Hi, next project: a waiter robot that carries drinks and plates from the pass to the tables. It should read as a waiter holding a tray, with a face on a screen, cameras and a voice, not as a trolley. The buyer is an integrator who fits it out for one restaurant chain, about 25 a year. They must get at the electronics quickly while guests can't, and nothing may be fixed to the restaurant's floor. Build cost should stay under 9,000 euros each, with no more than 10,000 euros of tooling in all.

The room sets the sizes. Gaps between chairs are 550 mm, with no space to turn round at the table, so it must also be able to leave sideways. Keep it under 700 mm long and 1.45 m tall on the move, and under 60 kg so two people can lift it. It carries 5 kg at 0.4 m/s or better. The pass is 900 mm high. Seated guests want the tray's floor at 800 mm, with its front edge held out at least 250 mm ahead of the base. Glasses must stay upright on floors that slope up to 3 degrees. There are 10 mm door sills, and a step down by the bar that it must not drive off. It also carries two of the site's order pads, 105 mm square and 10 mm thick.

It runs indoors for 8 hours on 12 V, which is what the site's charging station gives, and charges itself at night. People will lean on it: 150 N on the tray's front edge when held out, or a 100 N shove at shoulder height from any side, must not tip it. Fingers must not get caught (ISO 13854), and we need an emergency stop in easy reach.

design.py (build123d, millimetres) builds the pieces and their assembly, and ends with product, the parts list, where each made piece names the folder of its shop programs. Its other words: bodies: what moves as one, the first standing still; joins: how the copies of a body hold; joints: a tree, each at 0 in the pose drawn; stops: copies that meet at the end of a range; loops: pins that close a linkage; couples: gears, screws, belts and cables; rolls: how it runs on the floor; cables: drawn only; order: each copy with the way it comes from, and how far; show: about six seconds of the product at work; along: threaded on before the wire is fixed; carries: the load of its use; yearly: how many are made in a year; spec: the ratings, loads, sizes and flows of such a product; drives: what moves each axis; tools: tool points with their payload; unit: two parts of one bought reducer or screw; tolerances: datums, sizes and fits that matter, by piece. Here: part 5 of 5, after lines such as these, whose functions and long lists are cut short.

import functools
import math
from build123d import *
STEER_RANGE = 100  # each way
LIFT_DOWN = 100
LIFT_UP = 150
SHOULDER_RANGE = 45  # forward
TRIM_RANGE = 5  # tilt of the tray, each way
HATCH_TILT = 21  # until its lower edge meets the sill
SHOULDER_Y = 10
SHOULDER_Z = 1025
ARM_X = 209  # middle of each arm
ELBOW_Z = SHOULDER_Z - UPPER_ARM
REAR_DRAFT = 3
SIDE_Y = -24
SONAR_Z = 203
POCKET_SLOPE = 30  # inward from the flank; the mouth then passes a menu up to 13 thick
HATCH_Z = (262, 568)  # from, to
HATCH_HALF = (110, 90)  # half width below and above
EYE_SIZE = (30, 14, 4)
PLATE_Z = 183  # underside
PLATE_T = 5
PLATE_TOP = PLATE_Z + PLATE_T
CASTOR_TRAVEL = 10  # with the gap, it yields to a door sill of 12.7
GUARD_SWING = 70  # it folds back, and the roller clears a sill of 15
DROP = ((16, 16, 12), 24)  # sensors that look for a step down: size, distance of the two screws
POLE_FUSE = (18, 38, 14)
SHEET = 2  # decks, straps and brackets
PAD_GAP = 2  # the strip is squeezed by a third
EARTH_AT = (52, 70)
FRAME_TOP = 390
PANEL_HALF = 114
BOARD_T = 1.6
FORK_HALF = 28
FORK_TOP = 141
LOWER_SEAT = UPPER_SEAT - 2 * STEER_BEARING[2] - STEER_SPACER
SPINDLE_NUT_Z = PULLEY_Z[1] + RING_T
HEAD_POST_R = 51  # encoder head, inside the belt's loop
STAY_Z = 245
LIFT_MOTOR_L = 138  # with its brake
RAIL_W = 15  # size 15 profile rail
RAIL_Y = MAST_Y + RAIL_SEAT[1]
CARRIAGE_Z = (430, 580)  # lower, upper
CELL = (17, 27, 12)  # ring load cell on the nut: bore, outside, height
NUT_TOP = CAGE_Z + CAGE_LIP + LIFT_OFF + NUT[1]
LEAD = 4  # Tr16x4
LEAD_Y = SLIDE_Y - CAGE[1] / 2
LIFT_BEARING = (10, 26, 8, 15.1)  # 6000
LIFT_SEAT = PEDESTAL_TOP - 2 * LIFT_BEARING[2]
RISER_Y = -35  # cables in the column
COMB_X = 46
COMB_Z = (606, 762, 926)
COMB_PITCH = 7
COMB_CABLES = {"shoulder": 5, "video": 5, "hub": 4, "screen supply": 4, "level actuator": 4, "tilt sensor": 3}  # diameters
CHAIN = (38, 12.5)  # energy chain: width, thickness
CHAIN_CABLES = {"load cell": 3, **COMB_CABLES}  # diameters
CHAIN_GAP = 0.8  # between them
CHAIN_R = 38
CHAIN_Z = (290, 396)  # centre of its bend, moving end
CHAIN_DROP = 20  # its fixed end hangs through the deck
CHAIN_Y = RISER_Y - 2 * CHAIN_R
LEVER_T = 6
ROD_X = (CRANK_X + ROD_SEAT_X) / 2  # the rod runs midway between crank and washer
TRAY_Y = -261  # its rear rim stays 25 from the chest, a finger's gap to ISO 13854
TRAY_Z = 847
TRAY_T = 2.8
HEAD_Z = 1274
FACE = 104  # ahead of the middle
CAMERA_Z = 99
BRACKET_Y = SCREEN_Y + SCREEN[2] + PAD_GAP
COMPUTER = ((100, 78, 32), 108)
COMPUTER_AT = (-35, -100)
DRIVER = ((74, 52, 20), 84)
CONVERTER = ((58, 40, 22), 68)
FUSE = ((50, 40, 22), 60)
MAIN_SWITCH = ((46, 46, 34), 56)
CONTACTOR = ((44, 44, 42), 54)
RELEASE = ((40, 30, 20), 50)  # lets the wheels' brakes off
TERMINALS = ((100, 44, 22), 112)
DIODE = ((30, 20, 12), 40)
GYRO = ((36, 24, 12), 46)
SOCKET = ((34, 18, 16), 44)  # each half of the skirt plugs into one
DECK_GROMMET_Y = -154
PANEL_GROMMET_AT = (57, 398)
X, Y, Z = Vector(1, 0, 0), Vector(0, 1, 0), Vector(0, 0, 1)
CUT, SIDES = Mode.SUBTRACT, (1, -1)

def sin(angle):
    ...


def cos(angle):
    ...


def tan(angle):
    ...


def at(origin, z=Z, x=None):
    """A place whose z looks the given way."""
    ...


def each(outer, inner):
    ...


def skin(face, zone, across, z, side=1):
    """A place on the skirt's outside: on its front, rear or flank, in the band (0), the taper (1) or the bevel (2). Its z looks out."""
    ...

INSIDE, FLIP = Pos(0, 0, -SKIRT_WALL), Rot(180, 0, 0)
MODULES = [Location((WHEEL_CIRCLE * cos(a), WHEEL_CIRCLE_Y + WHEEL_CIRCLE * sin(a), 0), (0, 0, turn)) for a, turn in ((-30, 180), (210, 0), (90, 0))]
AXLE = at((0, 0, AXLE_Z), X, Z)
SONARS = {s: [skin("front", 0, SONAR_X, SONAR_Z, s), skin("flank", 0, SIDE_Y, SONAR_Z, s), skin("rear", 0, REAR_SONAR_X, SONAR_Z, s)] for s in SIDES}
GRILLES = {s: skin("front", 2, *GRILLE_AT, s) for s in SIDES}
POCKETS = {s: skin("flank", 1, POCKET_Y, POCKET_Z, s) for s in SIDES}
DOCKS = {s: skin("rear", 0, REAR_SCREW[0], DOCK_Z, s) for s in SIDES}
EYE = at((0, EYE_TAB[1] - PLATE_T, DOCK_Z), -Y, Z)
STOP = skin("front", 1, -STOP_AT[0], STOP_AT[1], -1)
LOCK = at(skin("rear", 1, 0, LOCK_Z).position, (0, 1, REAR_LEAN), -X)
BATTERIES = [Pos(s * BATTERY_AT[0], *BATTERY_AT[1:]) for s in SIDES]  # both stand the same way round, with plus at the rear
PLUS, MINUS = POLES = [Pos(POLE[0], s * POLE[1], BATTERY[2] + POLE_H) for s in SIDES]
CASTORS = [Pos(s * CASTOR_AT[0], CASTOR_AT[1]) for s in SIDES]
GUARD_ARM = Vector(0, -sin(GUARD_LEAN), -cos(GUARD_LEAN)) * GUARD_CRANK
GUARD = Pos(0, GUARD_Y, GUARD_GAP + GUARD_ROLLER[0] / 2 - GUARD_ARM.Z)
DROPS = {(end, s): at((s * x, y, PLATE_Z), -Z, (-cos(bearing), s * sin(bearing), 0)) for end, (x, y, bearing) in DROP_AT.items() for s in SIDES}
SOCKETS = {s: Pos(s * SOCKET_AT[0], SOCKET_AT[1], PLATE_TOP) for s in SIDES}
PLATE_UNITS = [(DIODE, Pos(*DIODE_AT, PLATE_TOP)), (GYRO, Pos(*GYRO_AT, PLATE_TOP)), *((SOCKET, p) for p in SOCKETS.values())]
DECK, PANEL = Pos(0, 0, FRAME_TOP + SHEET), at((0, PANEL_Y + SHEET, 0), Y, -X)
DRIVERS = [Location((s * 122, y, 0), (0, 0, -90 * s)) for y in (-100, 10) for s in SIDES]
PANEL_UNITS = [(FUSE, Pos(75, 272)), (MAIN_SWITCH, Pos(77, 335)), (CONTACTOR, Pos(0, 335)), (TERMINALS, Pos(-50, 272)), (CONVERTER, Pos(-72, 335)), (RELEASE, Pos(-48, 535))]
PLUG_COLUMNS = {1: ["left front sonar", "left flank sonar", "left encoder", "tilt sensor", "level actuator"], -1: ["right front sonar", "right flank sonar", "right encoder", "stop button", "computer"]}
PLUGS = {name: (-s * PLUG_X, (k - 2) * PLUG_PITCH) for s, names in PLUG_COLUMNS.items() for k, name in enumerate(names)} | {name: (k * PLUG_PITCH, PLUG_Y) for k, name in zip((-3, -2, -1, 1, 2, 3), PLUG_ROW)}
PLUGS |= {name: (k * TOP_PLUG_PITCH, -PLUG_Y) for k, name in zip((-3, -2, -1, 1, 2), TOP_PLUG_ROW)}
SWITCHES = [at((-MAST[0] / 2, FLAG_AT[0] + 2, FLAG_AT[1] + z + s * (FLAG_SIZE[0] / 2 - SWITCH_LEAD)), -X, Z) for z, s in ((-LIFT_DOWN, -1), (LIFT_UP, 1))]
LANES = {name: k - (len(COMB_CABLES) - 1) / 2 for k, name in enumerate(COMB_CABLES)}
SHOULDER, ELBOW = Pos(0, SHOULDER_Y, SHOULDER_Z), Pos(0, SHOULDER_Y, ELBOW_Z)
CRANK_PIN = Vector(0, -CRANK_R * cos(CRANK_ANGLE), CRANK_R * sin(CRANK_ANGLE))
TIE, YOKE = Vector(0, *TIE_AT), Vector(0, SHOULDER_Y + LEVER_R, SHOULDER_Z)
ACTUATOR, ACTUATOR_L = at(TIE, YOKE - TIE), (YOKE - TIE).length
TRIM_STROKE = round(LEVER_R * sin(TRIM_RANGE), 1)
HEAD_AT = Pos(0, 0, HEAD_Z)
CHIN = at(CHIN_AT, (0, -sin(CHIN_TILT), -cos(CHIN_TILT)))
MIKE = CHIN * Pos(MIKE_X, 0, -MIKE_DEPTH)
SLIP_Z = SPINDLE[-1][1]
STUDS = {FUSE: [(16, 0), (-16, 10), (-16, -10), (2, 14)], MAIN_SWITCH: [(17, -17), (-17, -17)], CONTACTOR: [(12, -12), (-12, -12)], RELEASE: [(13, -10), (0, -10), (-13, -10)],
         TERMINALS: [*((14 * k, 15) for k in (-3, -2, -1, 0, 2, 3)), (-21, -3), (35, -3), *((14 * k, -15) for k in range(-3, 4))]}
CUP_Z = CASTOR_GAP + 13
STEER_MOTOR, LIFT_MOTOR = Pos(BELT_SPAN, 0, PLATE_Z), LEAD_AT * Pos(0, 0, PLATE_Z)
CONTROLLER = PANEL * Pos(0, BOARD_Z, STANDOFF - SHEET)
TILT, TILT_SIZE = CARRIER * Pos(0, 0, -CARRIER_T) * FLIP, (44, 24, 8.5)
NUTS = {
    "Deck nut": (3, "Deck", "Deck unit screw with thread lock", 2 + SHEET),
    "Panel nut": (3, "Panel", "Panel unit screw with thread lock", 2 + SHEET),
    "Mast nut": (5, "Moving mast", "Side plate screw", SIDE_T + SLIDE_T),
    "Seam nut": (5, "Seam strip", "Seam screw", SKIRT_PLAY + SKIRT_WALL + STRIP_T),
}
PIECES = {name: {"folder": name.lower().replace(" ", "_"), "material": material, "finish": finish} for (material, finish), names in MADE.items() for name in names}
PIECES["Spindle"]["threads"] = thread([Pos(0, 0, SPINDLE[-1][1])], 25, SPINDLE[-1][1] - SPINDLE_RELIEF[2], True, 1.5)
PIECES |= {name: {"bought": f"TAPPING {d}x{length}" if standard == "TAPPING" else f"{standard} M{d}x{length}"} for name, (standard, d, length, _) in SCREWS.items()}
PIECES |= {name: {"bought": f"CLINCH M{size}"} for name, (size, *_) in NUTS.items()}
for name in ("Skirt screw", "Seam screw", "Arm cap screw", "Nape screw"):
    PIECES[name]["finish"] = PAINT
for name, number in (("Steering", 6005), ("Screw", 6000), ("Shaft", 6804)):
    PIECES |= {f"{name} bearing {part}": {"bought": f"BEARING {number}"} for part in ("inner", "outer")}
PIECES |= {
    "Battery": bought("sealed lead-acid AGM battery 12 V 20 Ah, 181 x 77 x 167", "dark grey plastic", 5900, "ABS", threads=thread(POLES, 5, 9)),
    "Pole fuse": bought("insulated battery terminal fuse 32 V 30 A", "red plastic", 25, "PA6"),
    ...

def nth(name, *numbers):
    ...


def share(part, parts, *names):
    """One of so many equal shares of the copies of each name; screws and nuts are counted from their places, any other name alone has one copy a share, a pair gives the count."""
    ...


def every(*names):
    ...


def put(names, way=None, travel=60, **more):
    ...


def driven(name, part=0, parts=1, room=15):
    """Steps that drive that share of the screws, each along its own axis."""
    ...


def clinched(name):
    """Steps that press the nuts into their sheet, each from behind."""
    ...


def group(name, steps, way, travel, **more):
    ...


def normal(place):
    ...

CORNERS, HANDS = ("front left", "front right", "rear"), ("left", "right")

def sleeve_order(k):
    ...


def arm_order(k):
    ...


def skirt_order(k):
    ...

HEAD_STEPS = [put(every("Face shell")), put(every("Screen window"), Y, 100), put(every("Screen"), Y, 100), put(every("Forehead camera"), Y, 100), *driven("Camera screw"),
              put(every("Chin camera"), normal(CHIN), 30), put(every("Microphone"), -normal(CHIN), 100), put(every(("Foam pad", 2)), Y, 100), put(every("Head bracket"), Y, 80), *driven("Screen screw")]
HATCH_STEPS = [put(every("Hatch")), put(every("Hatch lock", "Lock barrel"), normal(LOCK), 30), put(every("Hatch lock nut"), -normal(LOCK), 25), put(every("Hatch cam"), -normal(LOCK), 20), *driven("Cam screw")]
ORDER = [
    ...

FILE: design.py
    *group("deck", [put(every("Deck")), *clinched("Deck nut"), put(every(("Deck grommet", 2)), Z, 20)], None, 0, path=[[0, 0, 3], [0, -260, 0]]), *driven("Deck screw"), put(every("Computer", ("Motor driver", 4), "Fixed chain end"), Z, 600), *driven("Deck unit screw with thread lock"),
    put(every("Fuse holder", "Main switch", "Contactor", "Fuse block", "Converter", "Brake release switch", "Controller board"), Y, 160), *driven("Panel unit screw with thread lock"), *driven("Board screw"),
    *(put(nth("Battery", k + 1), path=[[0, 0, 160], [s * 150, 0, 0]]) for k, s in enumerate(SIDES)), put(every(("Battery pad", 2)), Z, 40), put(every(("Battery strap", 2)), Z, 40), *driven("Strap screw"),
    put(every(("Pole fuse", 2)), Z, 20), *driven("Pole screw"), *driven("Minus screw"),
    put(every("Waist cover"), Z, 460), *driven("Waist screw"), put(every(("Tube insert", 2)), Z, 30), put(every("Skirt brace"), Z, 360), *driven("Brace screw"),
    *group("right side plate", [put(nth("Side plate", 2)), put(nth("Shaft bearing inner", 2) + nth("Shaft bearing outer", 2), -X, 20), put(every("Shoulder gearmotor", "Shoulder output"), X, 30), *driven("Shoulder gearmotor screw")], Z, 120),
    put(nth("Side plate dowel", 3, 4), -X, 25), *driven("Side plate screw", 1, 2), *group("shaft", [put(every("Shoulder shaft")), put(every("Shaft key"), -Z, 20)], X, 330), put(every("Hub set screw"), Y, 80),
    *group("tie", [put(every("Tie bar")), put(every("Level actuator", "Actuator rod"), X, 100), put(nth("Bar clip", 3, 4), Y, 30)], Y, 60), *driven("Tie screw", 1, 2),
    *group("left side plate", [put(nth("Side plate", 1)), put(nth("Shaft bearing inner", 1) + nth("Shaft bearing outer", 1), X, 20)], X, 180), put(nth("Side plate dowel", 1, 2), X, 25),
    *driven("Side plate screw", 0, 2), *driven("Tie screw", 0, 2),
    put(every("Top plate"), Z, 30), *driven("Top plate screw"), *sleeve_order(1), put(every("Yoke bar"), X, 200), put(nth("Bar clip", 1, 2), Y, 30), *sleeve_order(0), *driven("Yoke screw"),
    *(put(nth("Shoulder boss", k + 1), X * s, 100) for k, s in enumerate(SIDES)), put(every("Chest shell"), -Y, 120), put(every("Back shell"), Y, 120), *driven("Torso screw", room=160),
    *arm_order(0), *arm_order(1), put(every("Collar"), Z, 30), put(every("Neck"), Z, 70),
    *group("face", HEAD_STEPS, Z, 40), *driven("Neck screw"), put(every("Rear head shell"), Y, 90), *driven("Nape screw"),
    *group("carrier", [put(every("Tray carrier")), put(every("Tilt sensor", ("Tray magnet", 2)), -Z, 20), *driven("Tilt sensor screw")], Z, 60), *driven("Carrier screw"),
    *skirt_order(0), *group("hatch", HATCH_STEPS, (-cos(REAR_DRAFT), sin(REAR_DRAFT), 0), 360), *skirt_order(1), *driven("Seam screw", 0, 2),
    *(put(nth("Pocket lid", k + 1), normal(POCKETS[s] * Rot(POCKET_SLOPE - 90, 0, 0)), 80) for k, s in enumerate(SIDES)),
    *group("tray", [put(every("Tray")), put(every(("Tray pin", 4), ("Tray keeper", 2)), -Z, 20)], Z, 40),
]

BODIES = {"base": []}
JOINTS, COUPLES, DRIVES, JOINS = [], [], [], []

for m, corner in enumerate(CORNERS):
    BODIES[f"{corner} fork"] = share(m, 3, "Fork", "Spindle", "Spindle screw", "Stop pin", ("Steering bearing inner", 2), "Inner spacer", "Spindle key", "Spindle pulley", "Encoder ring", "Spindle nut", "Slip ring",
                                     ("Wheel bearing outer", 2), "Bearing retainer", "Retainer screw", "Drive gearmotor", "Gearbox screw")
    BODIES[f"{corner} wheel"] = share(m, 3, "Wheel", "Axle", "Wheel key", "Axle key", ("Wheel bearing inner", 2), "Drive output", ("Axle washer", 2), "Axle screw with thread lock")
    BODIES[f"{corner} steering pulley"] = share(m, 3, "Steering motor shaft", "Motor pulley", "Set screw")
    JOINTS += [{"name": f"{corner} steering", "type": "hinge", "on": "base", "moves": f"{corner} fork", "at": list((MODULES[m] * Pos(0, 0, LOWER_SEAT)).position), "axis": [0, 0, 1], "range": [-STEER_RANGE, STEER_RANGE]},
               {"name": f"{corner} wheel", "type": "hinge", "on": f"{corner} fork", "moves": f"{corner} wheel", "at": list((MODULES[m] * AXLE).position), "axis": [1, 0, 0]},
               {"name": f"{corner} steering motor", "type": "hinge", "on": "base", "moves": f"{corner} steering pulley", "at": list((MODULES[m] * STEER_MOTOR).position), "axis": [0, 0, 1]}]
    COUPLES += [{"follows": f"{corner} steering motor", "drive": f"{corner} steering", "between": share(m, 3, "Motor pulley", "Spindle pulley"), "belt": f"Steering belt-{m + 1}"}]
    DRIVES += [{"joint": f"{corner} steering", "by": share(m, 3, "Steering gearmotor", "Steering motor shaft"), "rated": 3, "peak": 6, "speed": 90},
               {"joint": f"{corner} wheel", "by": share(m, 3, "Drive gearmotor", "Drive output"), "rated": 2, "peak": 5, "speed": 456, "brake": True}]
    JOINS += [[*share(m, 3, "Stop pin", "Spindle"), "press"], [*share(m, 3, "Slip ring", "Spindle"), "glue"], [*share(m, 3, "Slip ring hub", "Stay grommet"), "press"]]
BODIES |= {
    "lead screw": every("Lead screw", ("Screw bearing inner", 2), "Screw lock nut", "Coupling", ("Coupling set screw", 2), "Lift motor shaft", "Upper buffer", "Buffer washer", "Buffer screw"),
    "torso": every("Moving mast", ("Carriage", 4), "Carriage screw", "Lead nut", "Load cell", "Nut cage", "Nut screw", "Limit flag", "Flag screw", "Mast nut", "Moving chain end", ("Cable comb", 3), "Comb screw",
                   "Waist cover", "Waist screw", ("Side plate", 2), ("Side plate dowel", 4), "Side plate screw", "Top plate", "Top plate screw",
                   ("Shaft bearing outer", 2), "Shoulder gearmotor", "Shoulder gearmotor screw", "Tie bar", "Tie screw", "Chest shell", "Back shell", "Torso screw", ("Shoulder boss", 2), "Collar", "Neck",
                   "Neck screw", "Head bracket", "Face shell", "Rear head shell", "Nape screw", ("Foam pad", 2), "Screen window", "Screen", "Screen screw", "Forehead camera", "Camera screw", "Chin camera", "Microphone") + nth("Bar clip", 3, 4),
    "upper arms": every("Shoulder shaft", "Shoulder output", "Hub set screw", "Shaft key", ("Link key", 2), ("Shaft bearing inner", 2), ("Thrust washer", 2), ("Shaft spacer", 2), ("Upper arm link", 2), ("Shaft nut", 2),
                        ("Elbow pin", 2), ("Elbow nut", 2), ("Elbow shutter", 2), "Shutter screw", "Link screw", "Arm cap screw",
                        *(f"{hand} {half} arm cover" for hand in ("Left", "Right") for half in ("outer", "inner"))),
    "forearms": every(("Forearm bar", 2), ("Elbow bush", 2), ("Forearm cover", 2), "Forearm screw", ("Hand", 2), ("Hand sleeve", 4), "Tray carrier", "Carrier screw", "Tilt sensor", "Tilt sensor screw",
                      "Tray", ("Tray pin", 4), ("Tray magnet", 2), ("Tray keeper", 2), ("Rod washer", 2)) + nth("Rod pin", 3, 4),
    "level yoke": every(("Level sleeve", 2), ("Sleeve bush", 4), ("Level lever", 2), "Lever screw", ("Level crank", 2), "Crank screw", "Yoke bar", "Yoke screw", ("Bar clip", 2), ("Rod pin", 2)),
    **{f"{hand} rod": share(k, 2, "Levelling rod", ("Rod bush", 2)) for k, hand in enumerate(HANDS)},
    **{f"{hand} castor ball": share(k, 2, "Castor ball") for k, hand in enumerate(HANDS)},
    "guard stirrup": every("Guard stirrup", ("Guard pin", 2), ("Guard clip", 2)),
    "guard roller": every("Guard roller"),
    "actuator": every("Level actuator"),
    "actuator rod": every("Actuator rod"),
    "hatch": every("Hatch", "Hatch lock", "Hatch lock nut"),
    "hatch cam": every("Lock barrel", "Hatch cam", "Cam screw"),
}


def cross_hinge(name, on, moves, point, swing):
    return {"name": name, "type": "hinge", "on": on, "moves": moves, "at": list(point), "axis": [-1, 0, 0], "range": swing}


JOINTS += [
    {"name": "lift", "type": "slide", "on": "base", "moves": "torso", "at": [0, RAIL_Y - RAIL_W, sum(CARRIAGE_Z) / 2], "axis": [0, 0, 1], "range": [-LIFT_DOWN, LIFT_UP]},
    {"name": "lift screw", "type": "hinge", "on": "base", "moves": "lead screw", "at": [0, LEAD_Y, LIFT_SEAT + LIFT_BEARING[2]], "axis": [0, 0, 1]},
    cross_hinge("shoulder", "torso", "upper arms", SHOULDER.position, [0, SHOULDER_RANGE]) | {"after": {"tray level": 0}},  # the actuator holds the yoke while the arms swing
    cross_hinge("elbow", "upper arms", "forearms", ELBOW.position, [-SHOULDER_RANGE - TRIM_RANGE, TRIM_RANGE]),
    cross_hinge("yoke", "torso", "level yoke", SHOULDER.position, [-TRIM_RANGE, TRIM_RANGE]),
    *(cross_hinge(f"{hand} rod", "level yoke", f"{hand} rod", SHOULDER.position + CRANK_PIN + X * s * (ROD_X + LEVER_T / 2), [-TRIM_RANGE, SHOULDER_RANGE + TRIM_RANGE]) for s, hand in zip(SIDES, HANDS)),
    cross_hinge("actuator pivot", "torso", "actuator", TIE, [-1, 1]),
    {"name": "tray level", "type": "slide", "on": "actuator", "moves": "actuator rod", "at": list((ACTUATOR * Pos(0, 0, 75)).position), "axis": list(normal(ACTUATOR)), "range": [-TRIM_STROKE, TRIM_STROKE]},
    *({"name": f"{hand} castor", "type": "slide", "on": "base", "moves": f"{hand} castor ball", "at": list((place * Pos(0, 0, CUP_Z + 23)).position), "axis": [0, 0, 1], "range": [0, CASTOR_TRAVEL]}
      for hand, place in zip(HANDS, CASTORS)),
    cross_hinge("tip guard", "base", "guard stirrup", GUARD.position, [-GUARD_SWING, 0]),
    {"name": "guard roller", "type": "hinge", "on": "guard stirrup", "moves": "guard roller", "at": list(GUARD.position + GUARD_ARM), "axis": [1, 0, 0]},
    cross_hinge("hatch", "base", "hatch", (0, skin("rear", 1, HATCH_HALF[0] / 2, HATCH_Z[0]).position.Y, HATCH_Z[0]), [0, HATCH_TILT]) | {"after": {"hatch lock": 90}, "lifts_off": True},
    {"name": "hatch lock", "type": "hinge", "on": "hatch", "moves": "hatch cam", "at": list(LOCK.position), "axis": list(-normal(LOCK)), "range": [0, 90], "holds_by": ["Lock barrel-1", "Hatch lock-1"]},
]
# Wheels and lift have spring-applied brakes. Worm and actuator lock themselves
DRIVES += [{"joint": "lift", "by": every("Lift gearmotor", "Lift motor shaft"), "rated": 500, "peak": 900, "speed": 20, "brake": True},
           {"joint": "shoulder", "by": every("Shoulder gearmotor", "Shoulder output"), "rated": 35, "peak": 50, "speed": 15, "brake": True},
           {"joint": "tray level", "by": every("Level actuator", "Actuator rod"), "rated": 1000, "peak": 1400, "speed": 4, "brake": True}]
JOINS += [
    *([f"{upright}-{k}", f"{other}-{n}", "weld"] for upright, cross in (("Frame leg", 1), ("Frame post", 2)) for k in (1, 2) for other, n in (("Frame foot", k), ("Frame side tube", k), ("Frame cross tube", cross))),  # MIG
    *([f"Frame post-{k}", "Frame cross tube-3", "weld"] for k in (1, 2)),
    *([copy, "Panel-1", "press"] for copy in every(("Standoff", 6))),
    *([copy, f"{hand.capitalize()} skirt-1", "glue"] for k, hand in enumerate(HANDS) for copy in share(k, 2, "Menu pocket", "Hatch ledge", "Loudspeaker", ("Sonar holder", 3))),
    *([copy, f"Level sleeve-{k + 1}", "press"] for k in (0, 1) for copy in share(k, 2, ("Sleeve bush", 2))),
    *([copy, f"Levelling rod-{k + 1}", "press"] for k in (0, 1) for copy in share(k, 2, ("Rod bush", 2))),
    *([*share(k, 2, "Elbow bush", "Forearm bar"), "press"] for k in (0, 1)),
    *([copy, "Tray-1", "glue"] for copy in every(("Tray pin", 4), ("Tray keeper", 2))),
    *([copy, "Tray carrier-1", "glue"] for copy in every(("Tray magnet", 2))),
    *([copy, f"Side plate-{k + 1}", "press"] for k in (0, 1) for copy in share(k, 2, ("Side plate dowel", 2))),
    *([f"{name}-{k}", f"{other}-{k}", join] for k in (1, 2) for name, other, join in (("Battery pad", "Battery strap", "glue"), ("Tube insert", "Frame post", "press"),
                                                                                ("Hatch pad", "Hatch ledge", "glue"), ("Tray keeper", "Tray magnet", "magnet"))),
    *([copy, "Head bracket-1", "glue"] for copy in every(("Foam pad", 2))),
    *([f"{hand} brush strip-1", f"{hand} skirt-1", "glue"] for hand in ("Left", "Right")),
    *([copy, f"{sheet}-1", "press"] for name, (_, sheet, *_) in NUTS.items() for copy in every(name)),
    ["Tray-1", "Tray carrier-1", "rests"], ["Chin camera-1", "Face shell-1", "glue"], ["Microphone-1", "Face shell-1", "glue"],
    ["Load cell-1", "Lead nut-1", "glue"], ["Nut cage-1", "Load cell-1", "rests"], ["Guard dowel-1", "Guard post-1", "press"],
    *([*share(k, 2, "Pocket lid", "Menu pocket"), "rests"] for k in (0, 1)),
    ["Rear lap-1", "Left skirt-1", "glue"], ["Front lap-1", "Right skirt-1", "glue"], ["Lower buffer-1", "Bearing cap-1", "glue"], ["Upper buffer-1", "Lead screw-1", "press"],
]

# ---- Cables. All but the batteries' own leads stay no more than 4 below TRUNK_Z where they pass the batteries, which lift out under them
BEND_RADIUS, TRUNK_Z, DROP_X = 3.4, 368, 167
RED, BLACK, GREY = "red rubber", "black rubber", "grey rubber"


def lead(d, finish, *way):
    """A cable through the corners, each rounded. A body's name stands before the corners that it carries, and a number gives the next corner's radius."""
    corners, body, radius = [], "base", None
    for item in way:
        if isinstance(item, str):
            body = item
        elif isinstance(item, (int, float)):
            radius = item
        else:
            corners.append((body, item.position if isinstance(item, Location) else Vector(item), radius or BEND_RADIUS * d))
            radius = None
    runs = [(b[1] - a[1]).normalized() for a, b in zip(corners, corners[1:])]
    through = [(*corners[0][:2], runs[0])]
    for (body, corner, radius), a, b in zip(corners[1:], runs, runs[1:]):
        reach = radius * tan(a.get_angle(b) / 2)
        through += [(body, corner - a * reach, a), (body, corner + b * reach, b)] if reach > 0.5 else [(body, corner, b)]
    through.append((*corners[-1][:2], runs[-1]))
    through = [here for here, ahead in zip(through, through[1:]) if (ahead[1] - here[1]).length > 0.5] + through[-1:]
    return {"d": d, "finish": finish, "through": [[body, [round(v, 1) for v in point], [round(v, 3) for v in run]] for body, point, run in through]}


def leave(place, *lengths):
    return [place * Pos(0, 0, length) for length in (0, *lengths)]


def stud(unit, k, length):
    return leave(PANEL * dict(PANEL_UNITS)[unit] * Pos(*STUDS[unit][k], unit[0][2] + 6), length)


def plug(name, length=24):
    return leave(CONTROLLER * Pos(*PLUGS[name], BOARD_T), length)


def trunk(name, y):
    """From a plug at the board's side, round the panel and forward under the deck."""
    s = next(s for s in SIDES if name in PLUG_COLUMNS[s])
    x, corner = s * (PANEL_HALF + 8 + 5 * PLUG_COLUMNS[s].index(name)), plug(name)[1].position
    return [*plug(name), (x, corner.Y, corner.Z), (x, corner.Y, TRUNK_Z), (x, y, TRUNK_Z)]


def top_trunk(name, length, z):
    """From a plug at the board's top, across to the side and down."""
    x, corner = math.copysign(PANEL_HALF + 33, -PLUGS[name][0]), plug(name, length)[1].position
    return [*plug(name, length), (x, corner.Y, corner.Z), (x, corner.Y, z)]


def drop(end, side):
    """Into the inner side of a drop sensor."""
    way = side if end == "rear" else -side
    return leave(DROPS[end, side] * at((way * DROP[0][0] / 2, 0, DROP[0][2] - 3), X * way), 12)[::-1]


def outlet(driver, k):
    return (DECK * DRIVERS[driver] * Pos(SIDES[driver % 2] * (16 * k - 24), DRIVER[0][1] / 2, 6)).position


def terminal(driver, k, z, x=DROP_X):
    """From one of a driver's two motor terminals over the deck's edge and down."""
    start, x = outlet(driver, k), SIDES[driver % 2] * x
    return [start, (x, start.Y, start.Z), (x, start.Y, z)]


def feed(driver, k):
    """From a driver's plus (0) or minus (1) terminal back beside the deck, down behind the battery, and across to the fuse block."""
    s, start, lane = SIDES[driver % 2], outlet(driver, k), k + 2 * (driver < 2)
    x, y = s * (162, 166.5, 176, 180.5)[lane], 135 - 5 * lane
    end = stud(TERMINALS, 9 * k + (0, 3, 1, 2)[driver], y - 98 + 22 * (s < 0))
    return [start, (x, start.Y, start.Z), (x, y, start.Z), (x, y, end[0].position.Z + 6), *end[::-1]]


def header(driver, end):
    """The bus socket in a driver's front (-1) or rear (1) end."""
    return DECK * DRIVERS[driver] * Pos(-SIDES[driver % 2] * end * DRIVER[0][0] / 2, -16, 14)


def pole(k, which, length):
    """From a battery's minus pole, or from the fuse on its plus pole."""
    return leave(BATTERIES[k] * which * (Pos(0, -19, POLE_FUSE[2]) if which is PLUS else Pos(0, 4, 1.5)), length)


def diode(x, length):
    return leave(PLATE_UNITS[0][1] * Pos(x, 0, DIODE[0][2]), length)


def dock(side):
    return leave(DOCKS[side] * INSIDE * at((0, 6, -PLATE_T - 8), Y), 22)


def socket(side, x, row, length):
    """From the rear row (1) of a skirt socket, which the harness takes, or from the front row (-1), which is the skirt's plug."""
    return leave(SOCKETS[side] * Pos(side * x, 4.5 * row, SOCKET[0][2]), length)


def port(x, y, z, low):
    """From a socket in the computer's front, down through the grommet."""
    x, y, z = COMPUTER_AT[0] + x, DECK_GROMMET_Y + y, FRAME_TOP + z
    return [(x, COMPUTER_AT[1] - COMPUTER[0][1] / 2, z), (x, y, z), (x, y, low)]


def onto_the_slip_ring(m):
    return leave(MODULES[m] * Pos(0, 0, STAY_Z + 5), 36)[::-1]


def down_the_spindle(m):
    z = FORK_TOP - 6
    return [f"{CORNERS[m]} fork", *each([MODULES[m]], [Pos(-4, 0, SLIP_Z - 8), Pos(-4, 0, z), Pos(FORK_HALF + 13, 0, z)])]


def encoder(m, height):
    start = MODULES[m] * Pos(HEAD_POST_R + 6, 0, SPINDLE_NUT_Z - 4)
    return [start, start * Pos(11, 0), start * Pos(11, 0, height)]


def in_the_chain(x, end=0):
    """Round the energy chain's bend to its moving end."""
    low = CHAIN_Z[0] - CHAIN_R
    return [CHAIN_R, (x, CHAIN_Y, low), CHAIN_R, (x, RISER_Y, low), "torso", (x, RISER_Y, CHAIN_Z[1] + end)]


def riser(name):
    return COMB_X + LANES[name] * COMB_PITCH


def chain_lane(name):
    widths, k = [d + CHAIN_GAP for d in CHAIN_CABLES.values()], list(CHAIN_CABLES).index(name)
    return COMB_X + sum(widths[:k]) + (widths[k] - sum(widths)) / 2


def up_the_column(name):
    """From above the deck down the energy chain, and up through the combs if it goes so far."""
    combs = [(riser(name), RISER_Y, z) for z in (COMB_Z[0] - 20, COMB_Z[1]) if name in COMB_CABLES]
    return [(chain_lane(name), CHAIN_Y, OVER_Z), *in_the_chain(chain_lane(name), 10), *combs]


def over_the_deck(name, x, y, low):
    """Up through the left grommet, and on into the column."""
    return [(COMB_X + x, DECK_GROMMET_Y + y, low), (COMB_X + x, DECK_GROMMET_Y + y, OVER_Z), *up_the_column(name)]


def from_the_computer(name, y):
    return [(COMPUTER_AT[0] + COMPUTER[0][0] / 2, y, OVER_Z), (chain_lane(name), y, OVER_Z), *up_the_column(name)]


def into_the_head(name, side):
    return [(riser(name), RISER_Y, 1020), (side, -22, 1062), (side, SHOULDER_Y, 1078), (side, SHOULDER_Y, HEAD_Z - 20), (side, BRACKET_Y - PAD_GAP, HEAD_Z - 20)]


def hub_port(x, z):
    return leave(HEAD_AT * at((x, BRACKET_Y - PAD_GAP, z), Y), 28)


STEER_SOCKETS = [MODULES[m] * STEER_MOTOR * Pos(0, 0, -98.5) for m in range(3)]
CONVERTER_AT = PANEL * dict(PANEL_UNITS)[CONVERTER] * Pos(0, 0, CONVERTER[0][2])
WORM_X, WRIST_X, PASS_Y, OVER_Z, LIFT_SOCKET_Z = -46.5, ARM_X - 10, SHOULDER_Y + 23.5, FRAME_TOP + 25, PLATE_Z - LIFT_MOTOR_L - 2.5
WIRES = ((RED, -1), (BLACK, 1))

# Rails
#   12 V battery: two 20 Ah blocks in parallel, each with a 30 A fuse on its plus pole; 40 A fuse, then the main switch; 6 mm2.
#   Charge: 10 A from the plus contact through the blocking diode and a 15 A fuse, and back through the plain minus contact; 2.5 mm2.
#   Minus is bonded to the base plate at the earth screw; 6 mm2.
#   12 V drives: from the main switch through the contactor to the fuse block; 20 A and 2.5 mm2 to each driver; the controller keeps their sum under 35 A.
#   12 V logic: from the main switch to the fuse block; 3 A to the controller board, and 5 A to the converter, which has one 12 V lead to the computer (0.9 A) and one to the screen (0.6 A).
#   12 V brake release, 0.5 A: from a 3 A fuse of its own, ahead of the 40 A fuse and the main switch.
#   5 V 0.5 A: the controller board's regulator, for its processor, the sonars, drop sensors, load cell, limit switches, steering encoders and tilt sensor; they take 0.33 A.
# Drivers, 2 x 15 A each, on one serial bus from the controller board; each motor's cable also carries its encoder and its brake
#   1: front left wheel (10 A peak) and steering (3 A). 2: front right wheel and steering. 3: rear wheel and steering. The wheels' cables pass slip rings.
#   4: lift (12 A) and shoulder (10 A). The level actuator (2 A) has a bridge on the controller board, fed behind the stop button.
#   The robot travels ahead, with its arms drawn in; sideways, backward and with the tray held out it only crawls. It takes sills ahead and square on.
#   Drivers 1 to 3 keep to 0.4 m/s. They start and turn at 0.5 m/s2, under the 1.6 at which the robot would rock onto a castor.
#   They stop for a step or a person at 1.8 m/s2 straight ahead; loaded and raised, it would pitch at 2.4.
#   Above a crawl they limit the wheels to their rated torque, 96 N in all, and cut them off when they stall.
#   The lift stops and rises again when the load cell loses 40 N while the torso sinks. With its drive off, the torso can be lifted 25 off the nut by hand.
#   Driver 4 limits the current while the arms draw back, so that they press with no more than 140 N.
#   The drivers' brake outputs hold the brakes of wheels and lift off, and these close when the stop button, a fuse or the main switch cuts the drivers' supply.
#   With their gears' friction the wheels' brakes give 1.4 N m each: they stop the loaded robot at 1.4 m/s2, from 0.4 m/s in 60 mm, and hold it on 6 degrees. The lift's holds 1500 N.
#   The switch behind the hatch feeds the wheels' brakes through the release input of driver 3 and the bus cable, and breaks the contactor's coil: the robot then rolls by hand.
#   The controller sets the wheels straight and shuts down at 11 V, which leaves the batteries enough for that.
# Plugs on the controller board: supply JST VH 2, stop button XH 2, contactor PH 2, computer PH 3, driver bus PH 4, tilt sensor PH 5, actuator XH 5; none of these fits another's socket.
#   The sonars share XH 4, and the other sensors XH 3, all with 5 V on the first pin and ground on the last.
#   Each rear sonar hangs on the lead of the flank sonar beside it, and answers to an address of its own.
# Inputs of the controller board, each on a keyed plug of its own: three steering encoders, two limit switches, four sonar leads, four drop sensors, the load cell, the tilt sensor,
#   the actuator's potentiometer, and the stop button, whose contact breaks the contactor's coil and the bridge's supply.
#   The front drop sensors see the floor 78 ahead of the wheels; no floor, or a broken lead, stops the robot.
# The computer: RS-232 to the controller board's transceiver, two loudspeakers, USB to dock sensor and heading sensor, HDMI and USB to the screen, whose hub takes cameras and microphone.
#   It finds its way by the look of the room in the forehead camera, and between fixes by the wheels' encoders and the heading sensor, which also feels a knock.
# Sonars, loudspeakers and stop button come off with the skirt at its two sockets. The seven leads in the energy chain have a plug at each end.
CABLES = [
    lead(5, RED, *pole(0, PLUS, 20), (130, 180, 240), (-91, 180, 240), *stud(FUSE, 0, 40)[::-1]),
    lead(5, RED, *pole(1, PLUS, 30), (-150, 116, 272), *stud(FUSE, 0, 20)[::-1]),
    lead(5, BLACK, *pole(0, MINUS, 24), (108, 0, 218), (108, 40, 214), (108, 84, 214), (112, 146, 214), *stud(TERMINALS, 8, 48)[::-1]),
    lead(5, BLACK, *pole(1, MINUS, 24), (-110, -30, 226), (-110, 30, 214), (-110, 166, 226), (8, 166, 232), *stud(TERMINALS, 14, 44)[::-1]),
    lead(5, RED, *stud(FUSE, 1, 30), *stud(MAIN_SWITCH, 0, 18)[::-1]),
    lead(5, RED, *stud(MAIN_SWITCH, 1, 28), *stud(CONTACTOR, 0, 20)[::-1]),
    lead(5, RED, *stud(CONTACTOR, 1, 20), *stud(TERMINALS, 6, 46)[::-1]),
    lead(5, "#7fae2f rubber", *stud(TERMINALS, 8, 20), (80, 112, 222), (EARTH_AT[0], EARTH_AT[1] + 7, 212), (EARTH_AT[0], EARTH_AT[1] + 7, PLATE_TOP + 1.2)),
    lead(3.5, RED, *dock(-1), (-84, 164, 156), (-84, 164, 216), *diode(-8, 16)[::-1]),
    lead(3.5, RED, *diode(8, 24), *stud(FUSE, 2, 36)[::-1]),
    lead(3.5, BLACK, *dock(1), (80, 166, 156), (80, 166, 222), *stud(TERMINALS, 11, 62)[::-1]),
    lead(3, GREY, *leave(EYE * at((EYE_SIZE[0] / 2, 0, EYE_SIZE[2] / 2), X), 16), (24, 195, 150), (85, 186, 152), (85, 169, 170), (85, 169, 236), (118, 146, 310), (118, 120, 372), (118, -122, 372), *port(5, 3, 24, 356)[::-1]),
    *(lead(3.5, finish, *feed(n, k)) for n in range(4) for k, finish in enumerate((RED, BLACK))),
    lead(5, RED, *stud(MAIN_SWITCH, 1, 40), *stud(TERMINALS, 7, 40)[::-1]),
    lead(2.5, RED, *stud(TERMINALS, 4, 26), *plug("supply", 46)[::-1]),
    lead(2.5, BLACK, *stud(TERMINALS, 13, 32), (36, 130, 330), *plug("supply", 34)[::-1]),
    lead(2.5, RED, *stud(TERMINALS, 5, 20), *leave(CONVERTER_AT * Pos(24, 6), 30)[::-1]),
    lead(2.5, BLACK, *stud(TERMINALS, 12, 14), *leave(CONVERTER_AT * Pos(24, -6), 20)[::-1]),
    lead(4, BLACK, *leave(CONVERTER_AT * Pos(-24, -6), 24), (118, 116, 378), (118, -128, 378), *port(0, -3, 24, 350)[::-1]),
    lead(3, GREY, *plug("contactor", 52), *leave(PANEL * dict(PANEL_UNITS)[CONTACTOR] * Pos(0, 12, CONTACTOR[0][2]), 20)[::-1]),
    lead(2.5, RED, *stud(FUSE, 3, 52), *stud(RELEASE, 0, 25)[::-1]),
    lead(3, GREY, *stud(RELEASE, 1, 25), *leave(PANEL * dict(PANEL_UNITS)[CONTACTOR] * Pos(-10, 12, CONTACTOR[0][2]), 26)[::-1]),
    lead(2.5, RED, *stud(RELEASE, 2, 24), (114, 120, header(2, 1).position.Z), header(2, 1).position + X * 8),
    lead(3, GREY, *trunk("computer", -140), *port(-5, 2, 24, TRUNK_Z)[::-1]),
    lead(3, GREY, *plug("driver bus", 14), (106, 96, header(2, 1).position.Z), header(2, 1)),
    *(lead(3, GREY, header(a, -1), header(b, 1)) for a, b in ((2, 0), (3, 1))),
    lead(3, GREY, *(point for n in (0, 1) for point in leave(DECK * DRIVERS[n] * Pos(SIDES[n] * 24, -20, DRIVER[0][2]), 28)[::SIDES[n]])),

    *(lead(5, BLACK, *terminal(m, 2, 335), *onto_the_slip_ring(m)) for m in (0, 1)),
    lead(5, BLACK, *terminal(2, 2, TRUNK_Z - 4), (150, 60, TRUNK_Z - 4), (150, 148, TRUNK_Z - 4), (0, 160, 316), *onto_the_slip_ring(2)),
    *(lead(5, BLACK, *down_the_spindle(m)) for m in range(3)),
    *(lead(5, BLACK, *terminal(m, 3, 352), (s * 110, -160, 290), (s * 45, -192, 240), (s * 45, -192, STEER_SOCKETS[m].position.Z), STEER_SOCKETS[m].position - Y * 4) for m, s in enumerate(SIDES)),
    lead(5, BLACK, *terminal(2, 3, TRUNK_Z - 4, DROP_X + 6), (156, 60, TRUNK_Z - 4), (156, 155, TRUNK_Z - 4), (87, 162, 310), (87, 162, STEER_SOCKETS[2].position.Z), STEER_SOCKETS[2].position + Y * 4),
    lead(5, BLACK, *terminal(3, 2, TRUNK_Z - 4), (-DROP_X, -90, TRUNK_Z - 4), (0, -98, 320), (0, -98, LIFT_SOCKET_Z), (0, LEAD_Y - 4, LIFT_SOCKET_Z)),
    *(lead(3, GREY, *trunk(f"{hand} encoder", -110), *encoder(m, 60)[::-1]) for m, hand in enumerate(HANDS)),
    lead(3, GREY, *plug("rear encoder", 56), (57, 146, 330), (57, 142, 244), *encoder(2, 22)[::-1]),
    *(lead(2.5, GREY, *plug(name, 16), (x, 96, PANEL_GROMMET_AT[1]), (x, 44, PANEL_GROMMET_AT[1]), (x, 44, z + 44 * way), (x, 34, z + 12 * way), (x, 34, z))
      for name, x, z, way in (("lower limit", -55.5, SWITCHES[0].position.Z + 16, 1), ("upper limit", -58.5, SWITCHES[1].position.Z - 16, -1))),

    *(lead(2.5, GREY, *top_trunk(f"{hand} front drop", 29, 370), (s * 147, -154, 370), (s * 49, -196, 290), (s * 49, -196, 164), *drop("front", s)) for s, hand in zip(SIDES, HANDS)),
    *(lead(2.5, GREY, *top_trunk(f"{hand} rear drop", 34, 384), (s * 126, 160, 306), (x, y, 214), (x, y, 166), *drop("rear", s)) for s, hand, x, y in zip(SIDES, HANDS, (90, -89), (167.5, 159.5))),
    lead(3, GREY, *leave(PLATE_UNITS[1][1] * Pos(0, 0, GYRO[0][2]), 30), *port(-5, -4, 28, 320)[::-1]),

    *(lead(3, GREY, *trunk(f"{hand} {face} sonar", -140), *socket(s, x, 1, 56)[::-1]) for s, hand in zip(SIDES, HANDS) for face, x in (("front", -12), ("flank", 12))),
    lead(4, GREY, *trunk("stop button", -140), *socket(-1, -4, 1, 56)[::-1]),
    *(lead(1.5, finish, *socket(s, 4 + x, 1, 40), (s * 90 + x, -150, 300), *port(2 * s + x, 5, 16, 360)[::-1]) for s in SIDES for finish, x in WIRES),
    *(lead(3, GREY, *leave(SONARS[s][0] * INSIDE * at((0, 4, -16), -Z), 16), (s * 64, -208, 280), *socket(s, -12, -1, 76)[::-1]) for s in SIDES),
    *(lead(3, GREY, *leave(SONARS[s][1] * INSIDE * at((0, 4, -16), -Z), 11), (s * 202, SIDE_Y, 250), (s * 202, -190, 250), *socket(s, 12, -1, 70)[::-1]) for s in SIDES),
    *(lead(3, GREY, *leave(SONARS[s][2] * INSIDE * at((0, 4, -16), -Z), 16), (s * 200, 168, SONAR_Z + 4), *leave(SONARS[s][1] * INSIDE * at((s * 4, 4, -16), -Z), 11)[::-1]) for s in SIDES),
    lead(4, GREY, *leave(STOP * at((0, 0, -42), -Z), 20), (-80, -158, 296), *socket(-1, -4, -1, 64)[::-1]),
    *(lead(1.5, finish, *leave(GRILLES[s] * INSIDE * at((x, -9.8, -11), -Y), 10), (s * (68 + x), -103, 610), (s * (70 + x), -111, 585), (s * (104 + x), -212, 290), *socket(s, 4 + x, -1, 50)[::-1])
      for s in SIDES for finish, x in WIRES),

    *(lead(CHAIN[1], "dark grey plastic", (x, CHAIN_Y, FRAME_TOP + SHEET - CHAIN_DROP), *in_the_chain(x, -5)) for x in (COMB_X + k * (CHAIN[0] - CHAIN[1]) / 2 for k in (-1, 0, 1))),
    lead(5, BLACK, *terminal(3, 3, TRUNK_Z - 4, DROP_X + 6), (-DROP_X - 6, -98, TRUNK_Z - 4), *over_the_deck("shoulder", -5, 1, 340), (riser("shoulder"), RISER_Y, 800), (WORM_X, RISER_Y, 840), (WORM_X, RISER_Y, SHOULDER_Z - 136)),
    lead(3, GREY, *top_trunk("load cell", 24, 375), (147, -164, 375), *over_the_deck("load cell", -4, -4.5, 345),
         (chain_lane("load cell"), LEAD_Y, NUT_TOP + CELL[2] / 2), (CELL[1] / 2, LEAD_Y, NUT_TOP + CELL[2] / 2)),
    lead(5, BLACK, *from_the_computer("video", -76), *into_the_head("video", -7)),
    lead(4, BLACK, *from_the_computer("hub", -69), *into_the_head("hub", 0)),
    lead(4, BLACK, *leave(CONVERTER_AT * Pos(-24, 6), 18), (118, 110, 384), (118, -116, 384), *over_the_deck("screen supply", 0, 5, 372), *into_the_head("screen supply", 7)),
    lead(4, GREY, *trunk("level actuator", -158), *over_the_deck("level actuator", 1, -4, TRUNK_Z), (riser("level actuator"), RISER_Y, 990), (56, 48, 990), "actuator", ACTUATOR * Pos(56, 0, 25), ACTUATOR * Pos(39, 0, 25)),
    lead(3, GREY, *trunk("tilt sensor", -153), *over_the_deck("tilt sensor", 5, 1, TRUNK_Z), (riser("tilt sensor"), RISER_Y, 950), (64, -46, 985), (112, -44, 985), (135, PASS_Y, 995), (150, PASS_Y, SHOULDER_Z),
         "upper arms", (WRIST_X - 1, PASS_Y, SHOULDER_Z), (WRIST_X - 1, PASS_Y, ELBOW_Z - 18), "forearms", (ARM_X - 8, -44, ELBOW_Z - 20), (WRIST_X, -110, ELBOW_Z + 15),
         (WRIST_X, -226, ELBOW_Z + 15), (150, -226, ELBOW_Z + 15), (60, TRAY_Y, TRAY_Z - 9), (TILT_SIZE[0] / 2, TRAY_Y, TRAY_Z - 9)),
    lead(3, BLACK, "torso", *hub_port(0, 30), *leave(HEAD_AT * at((0, 19 - FACE, CAMERA_Z - 4), Y), 30)[::-1]),
    lead(3, BLACK, "torso", *hub_port(-20, -30), *leave(HEAD_AT * CHIN * at((0, 0, -18), -Z), 30)[::-1]),
    lead(2, BLACK, "torso", *hub_port(28, -30), (28, -50, HEAD_Z - 75), (8, -62, HEAD_Z - 86), (8, -82, HEAD_Z - 90), *leave(HEAD_AT * MIKE * Pos(0, -2) * FLIP, 8)[::-1]),
]

product = {
    "name": "Restaurant waiter serving robot",
    "yearly": 25,
    "pieces": PIECES,
    "bodies": BODIES,
    "joins": JOINS,
    "joints": JOINTS,
    "stops": [{"joint": "lift", "at": -LIFT_DOWN, "between": ["Nut cage-1", "Lower buffer-1"]}, {"joint": "lift", "at": LIFT_UP, "between": ["Nut cage-1", "Upper buffer-1"]},
              *({"joint": f"{hand} castor", "at": end, "between": share(k, 2, "Castor ball", "Castor")} for k, hand in enumerate(HANDS) for end in (0, CASTOR_TRAVEL)),
              *({"joint": "tip guard", "at": end, "between": ["Guard stirrup-1", "Guard dowel-1"]} for end in (-GUARD_SWING, 0)),
              *({"joint": "tray level", "at": s * TRIM_STROKE, "between": ["Actuator rod-1", "Level actuator-1"]} for s in SIDES)],
    "loops": [{"between": ["actuator rod", "level yoke"], "at": list(YOKE), "axis": [1, 0, 0]},
              *({"between": [f"{hand} rod", "forearms"], "at": list(ELBOW.position + CRANK_PIN + X * s * (ROD_X + LEVER_T / 2)), "axis": [1, 0, 0]} for s, hand in zip(SIDES, HANDS))],
    "couples": COUPLES + [{"follows": "lift screw", "drive": "lift", "ratio": -360 / LEAD, "between": ["Lead screw-1", "Lead nut-1"], "unit": True}],
    "drives": DRIVES,
    "tools": [{"on": "Tray-1", "at": [0, TRAY_Y, TRAY_Z + TRAY_T], "payload_kg": 5}],
    "carries": [{"on": ["Tray-1"], "newtons": 49}],
    "rolls": {"along": [0, -1, 0], "wheels": [[f"{corner} wheel", f"Wheel-{m + 1}"] for m, corner in enumerate(CORNERS)]},
    # The dowel holes are reamed through mast and side plates together, with a test bar through both bearing seats
    "tolerances": {"together": [["Moving mast", "Side plate"]]},
    "cables": CABLES,
    "order": ORDER,
    "show": [{"move": {"roll": 400, "lift": -LIFT_DOWN}, "seconds": 1.5},
             {"move": {"lift": LIFT_UP, **{f"{corner} steering": 90 for corner in CORNERS}}, "seconds": 1.5},
             {"move": {"shoulder": SHOULDER_RANGE, "tray level": 1.5}, "seconds": 1.2},
             {"move": {"shoulder": 0, "tray level": 0, "lift": 0, **{f"{corner} steering": 0 for corner in CORNERS}}, "seconds": 1.5},
             {"move": {"roll": 0}, "seconds": 1}],
    "spec": {"grams": 45000, "volts": 12, "watts": 45, "run_hours": 8, "size": [None, None, 1400], "use": "indoor"},
}
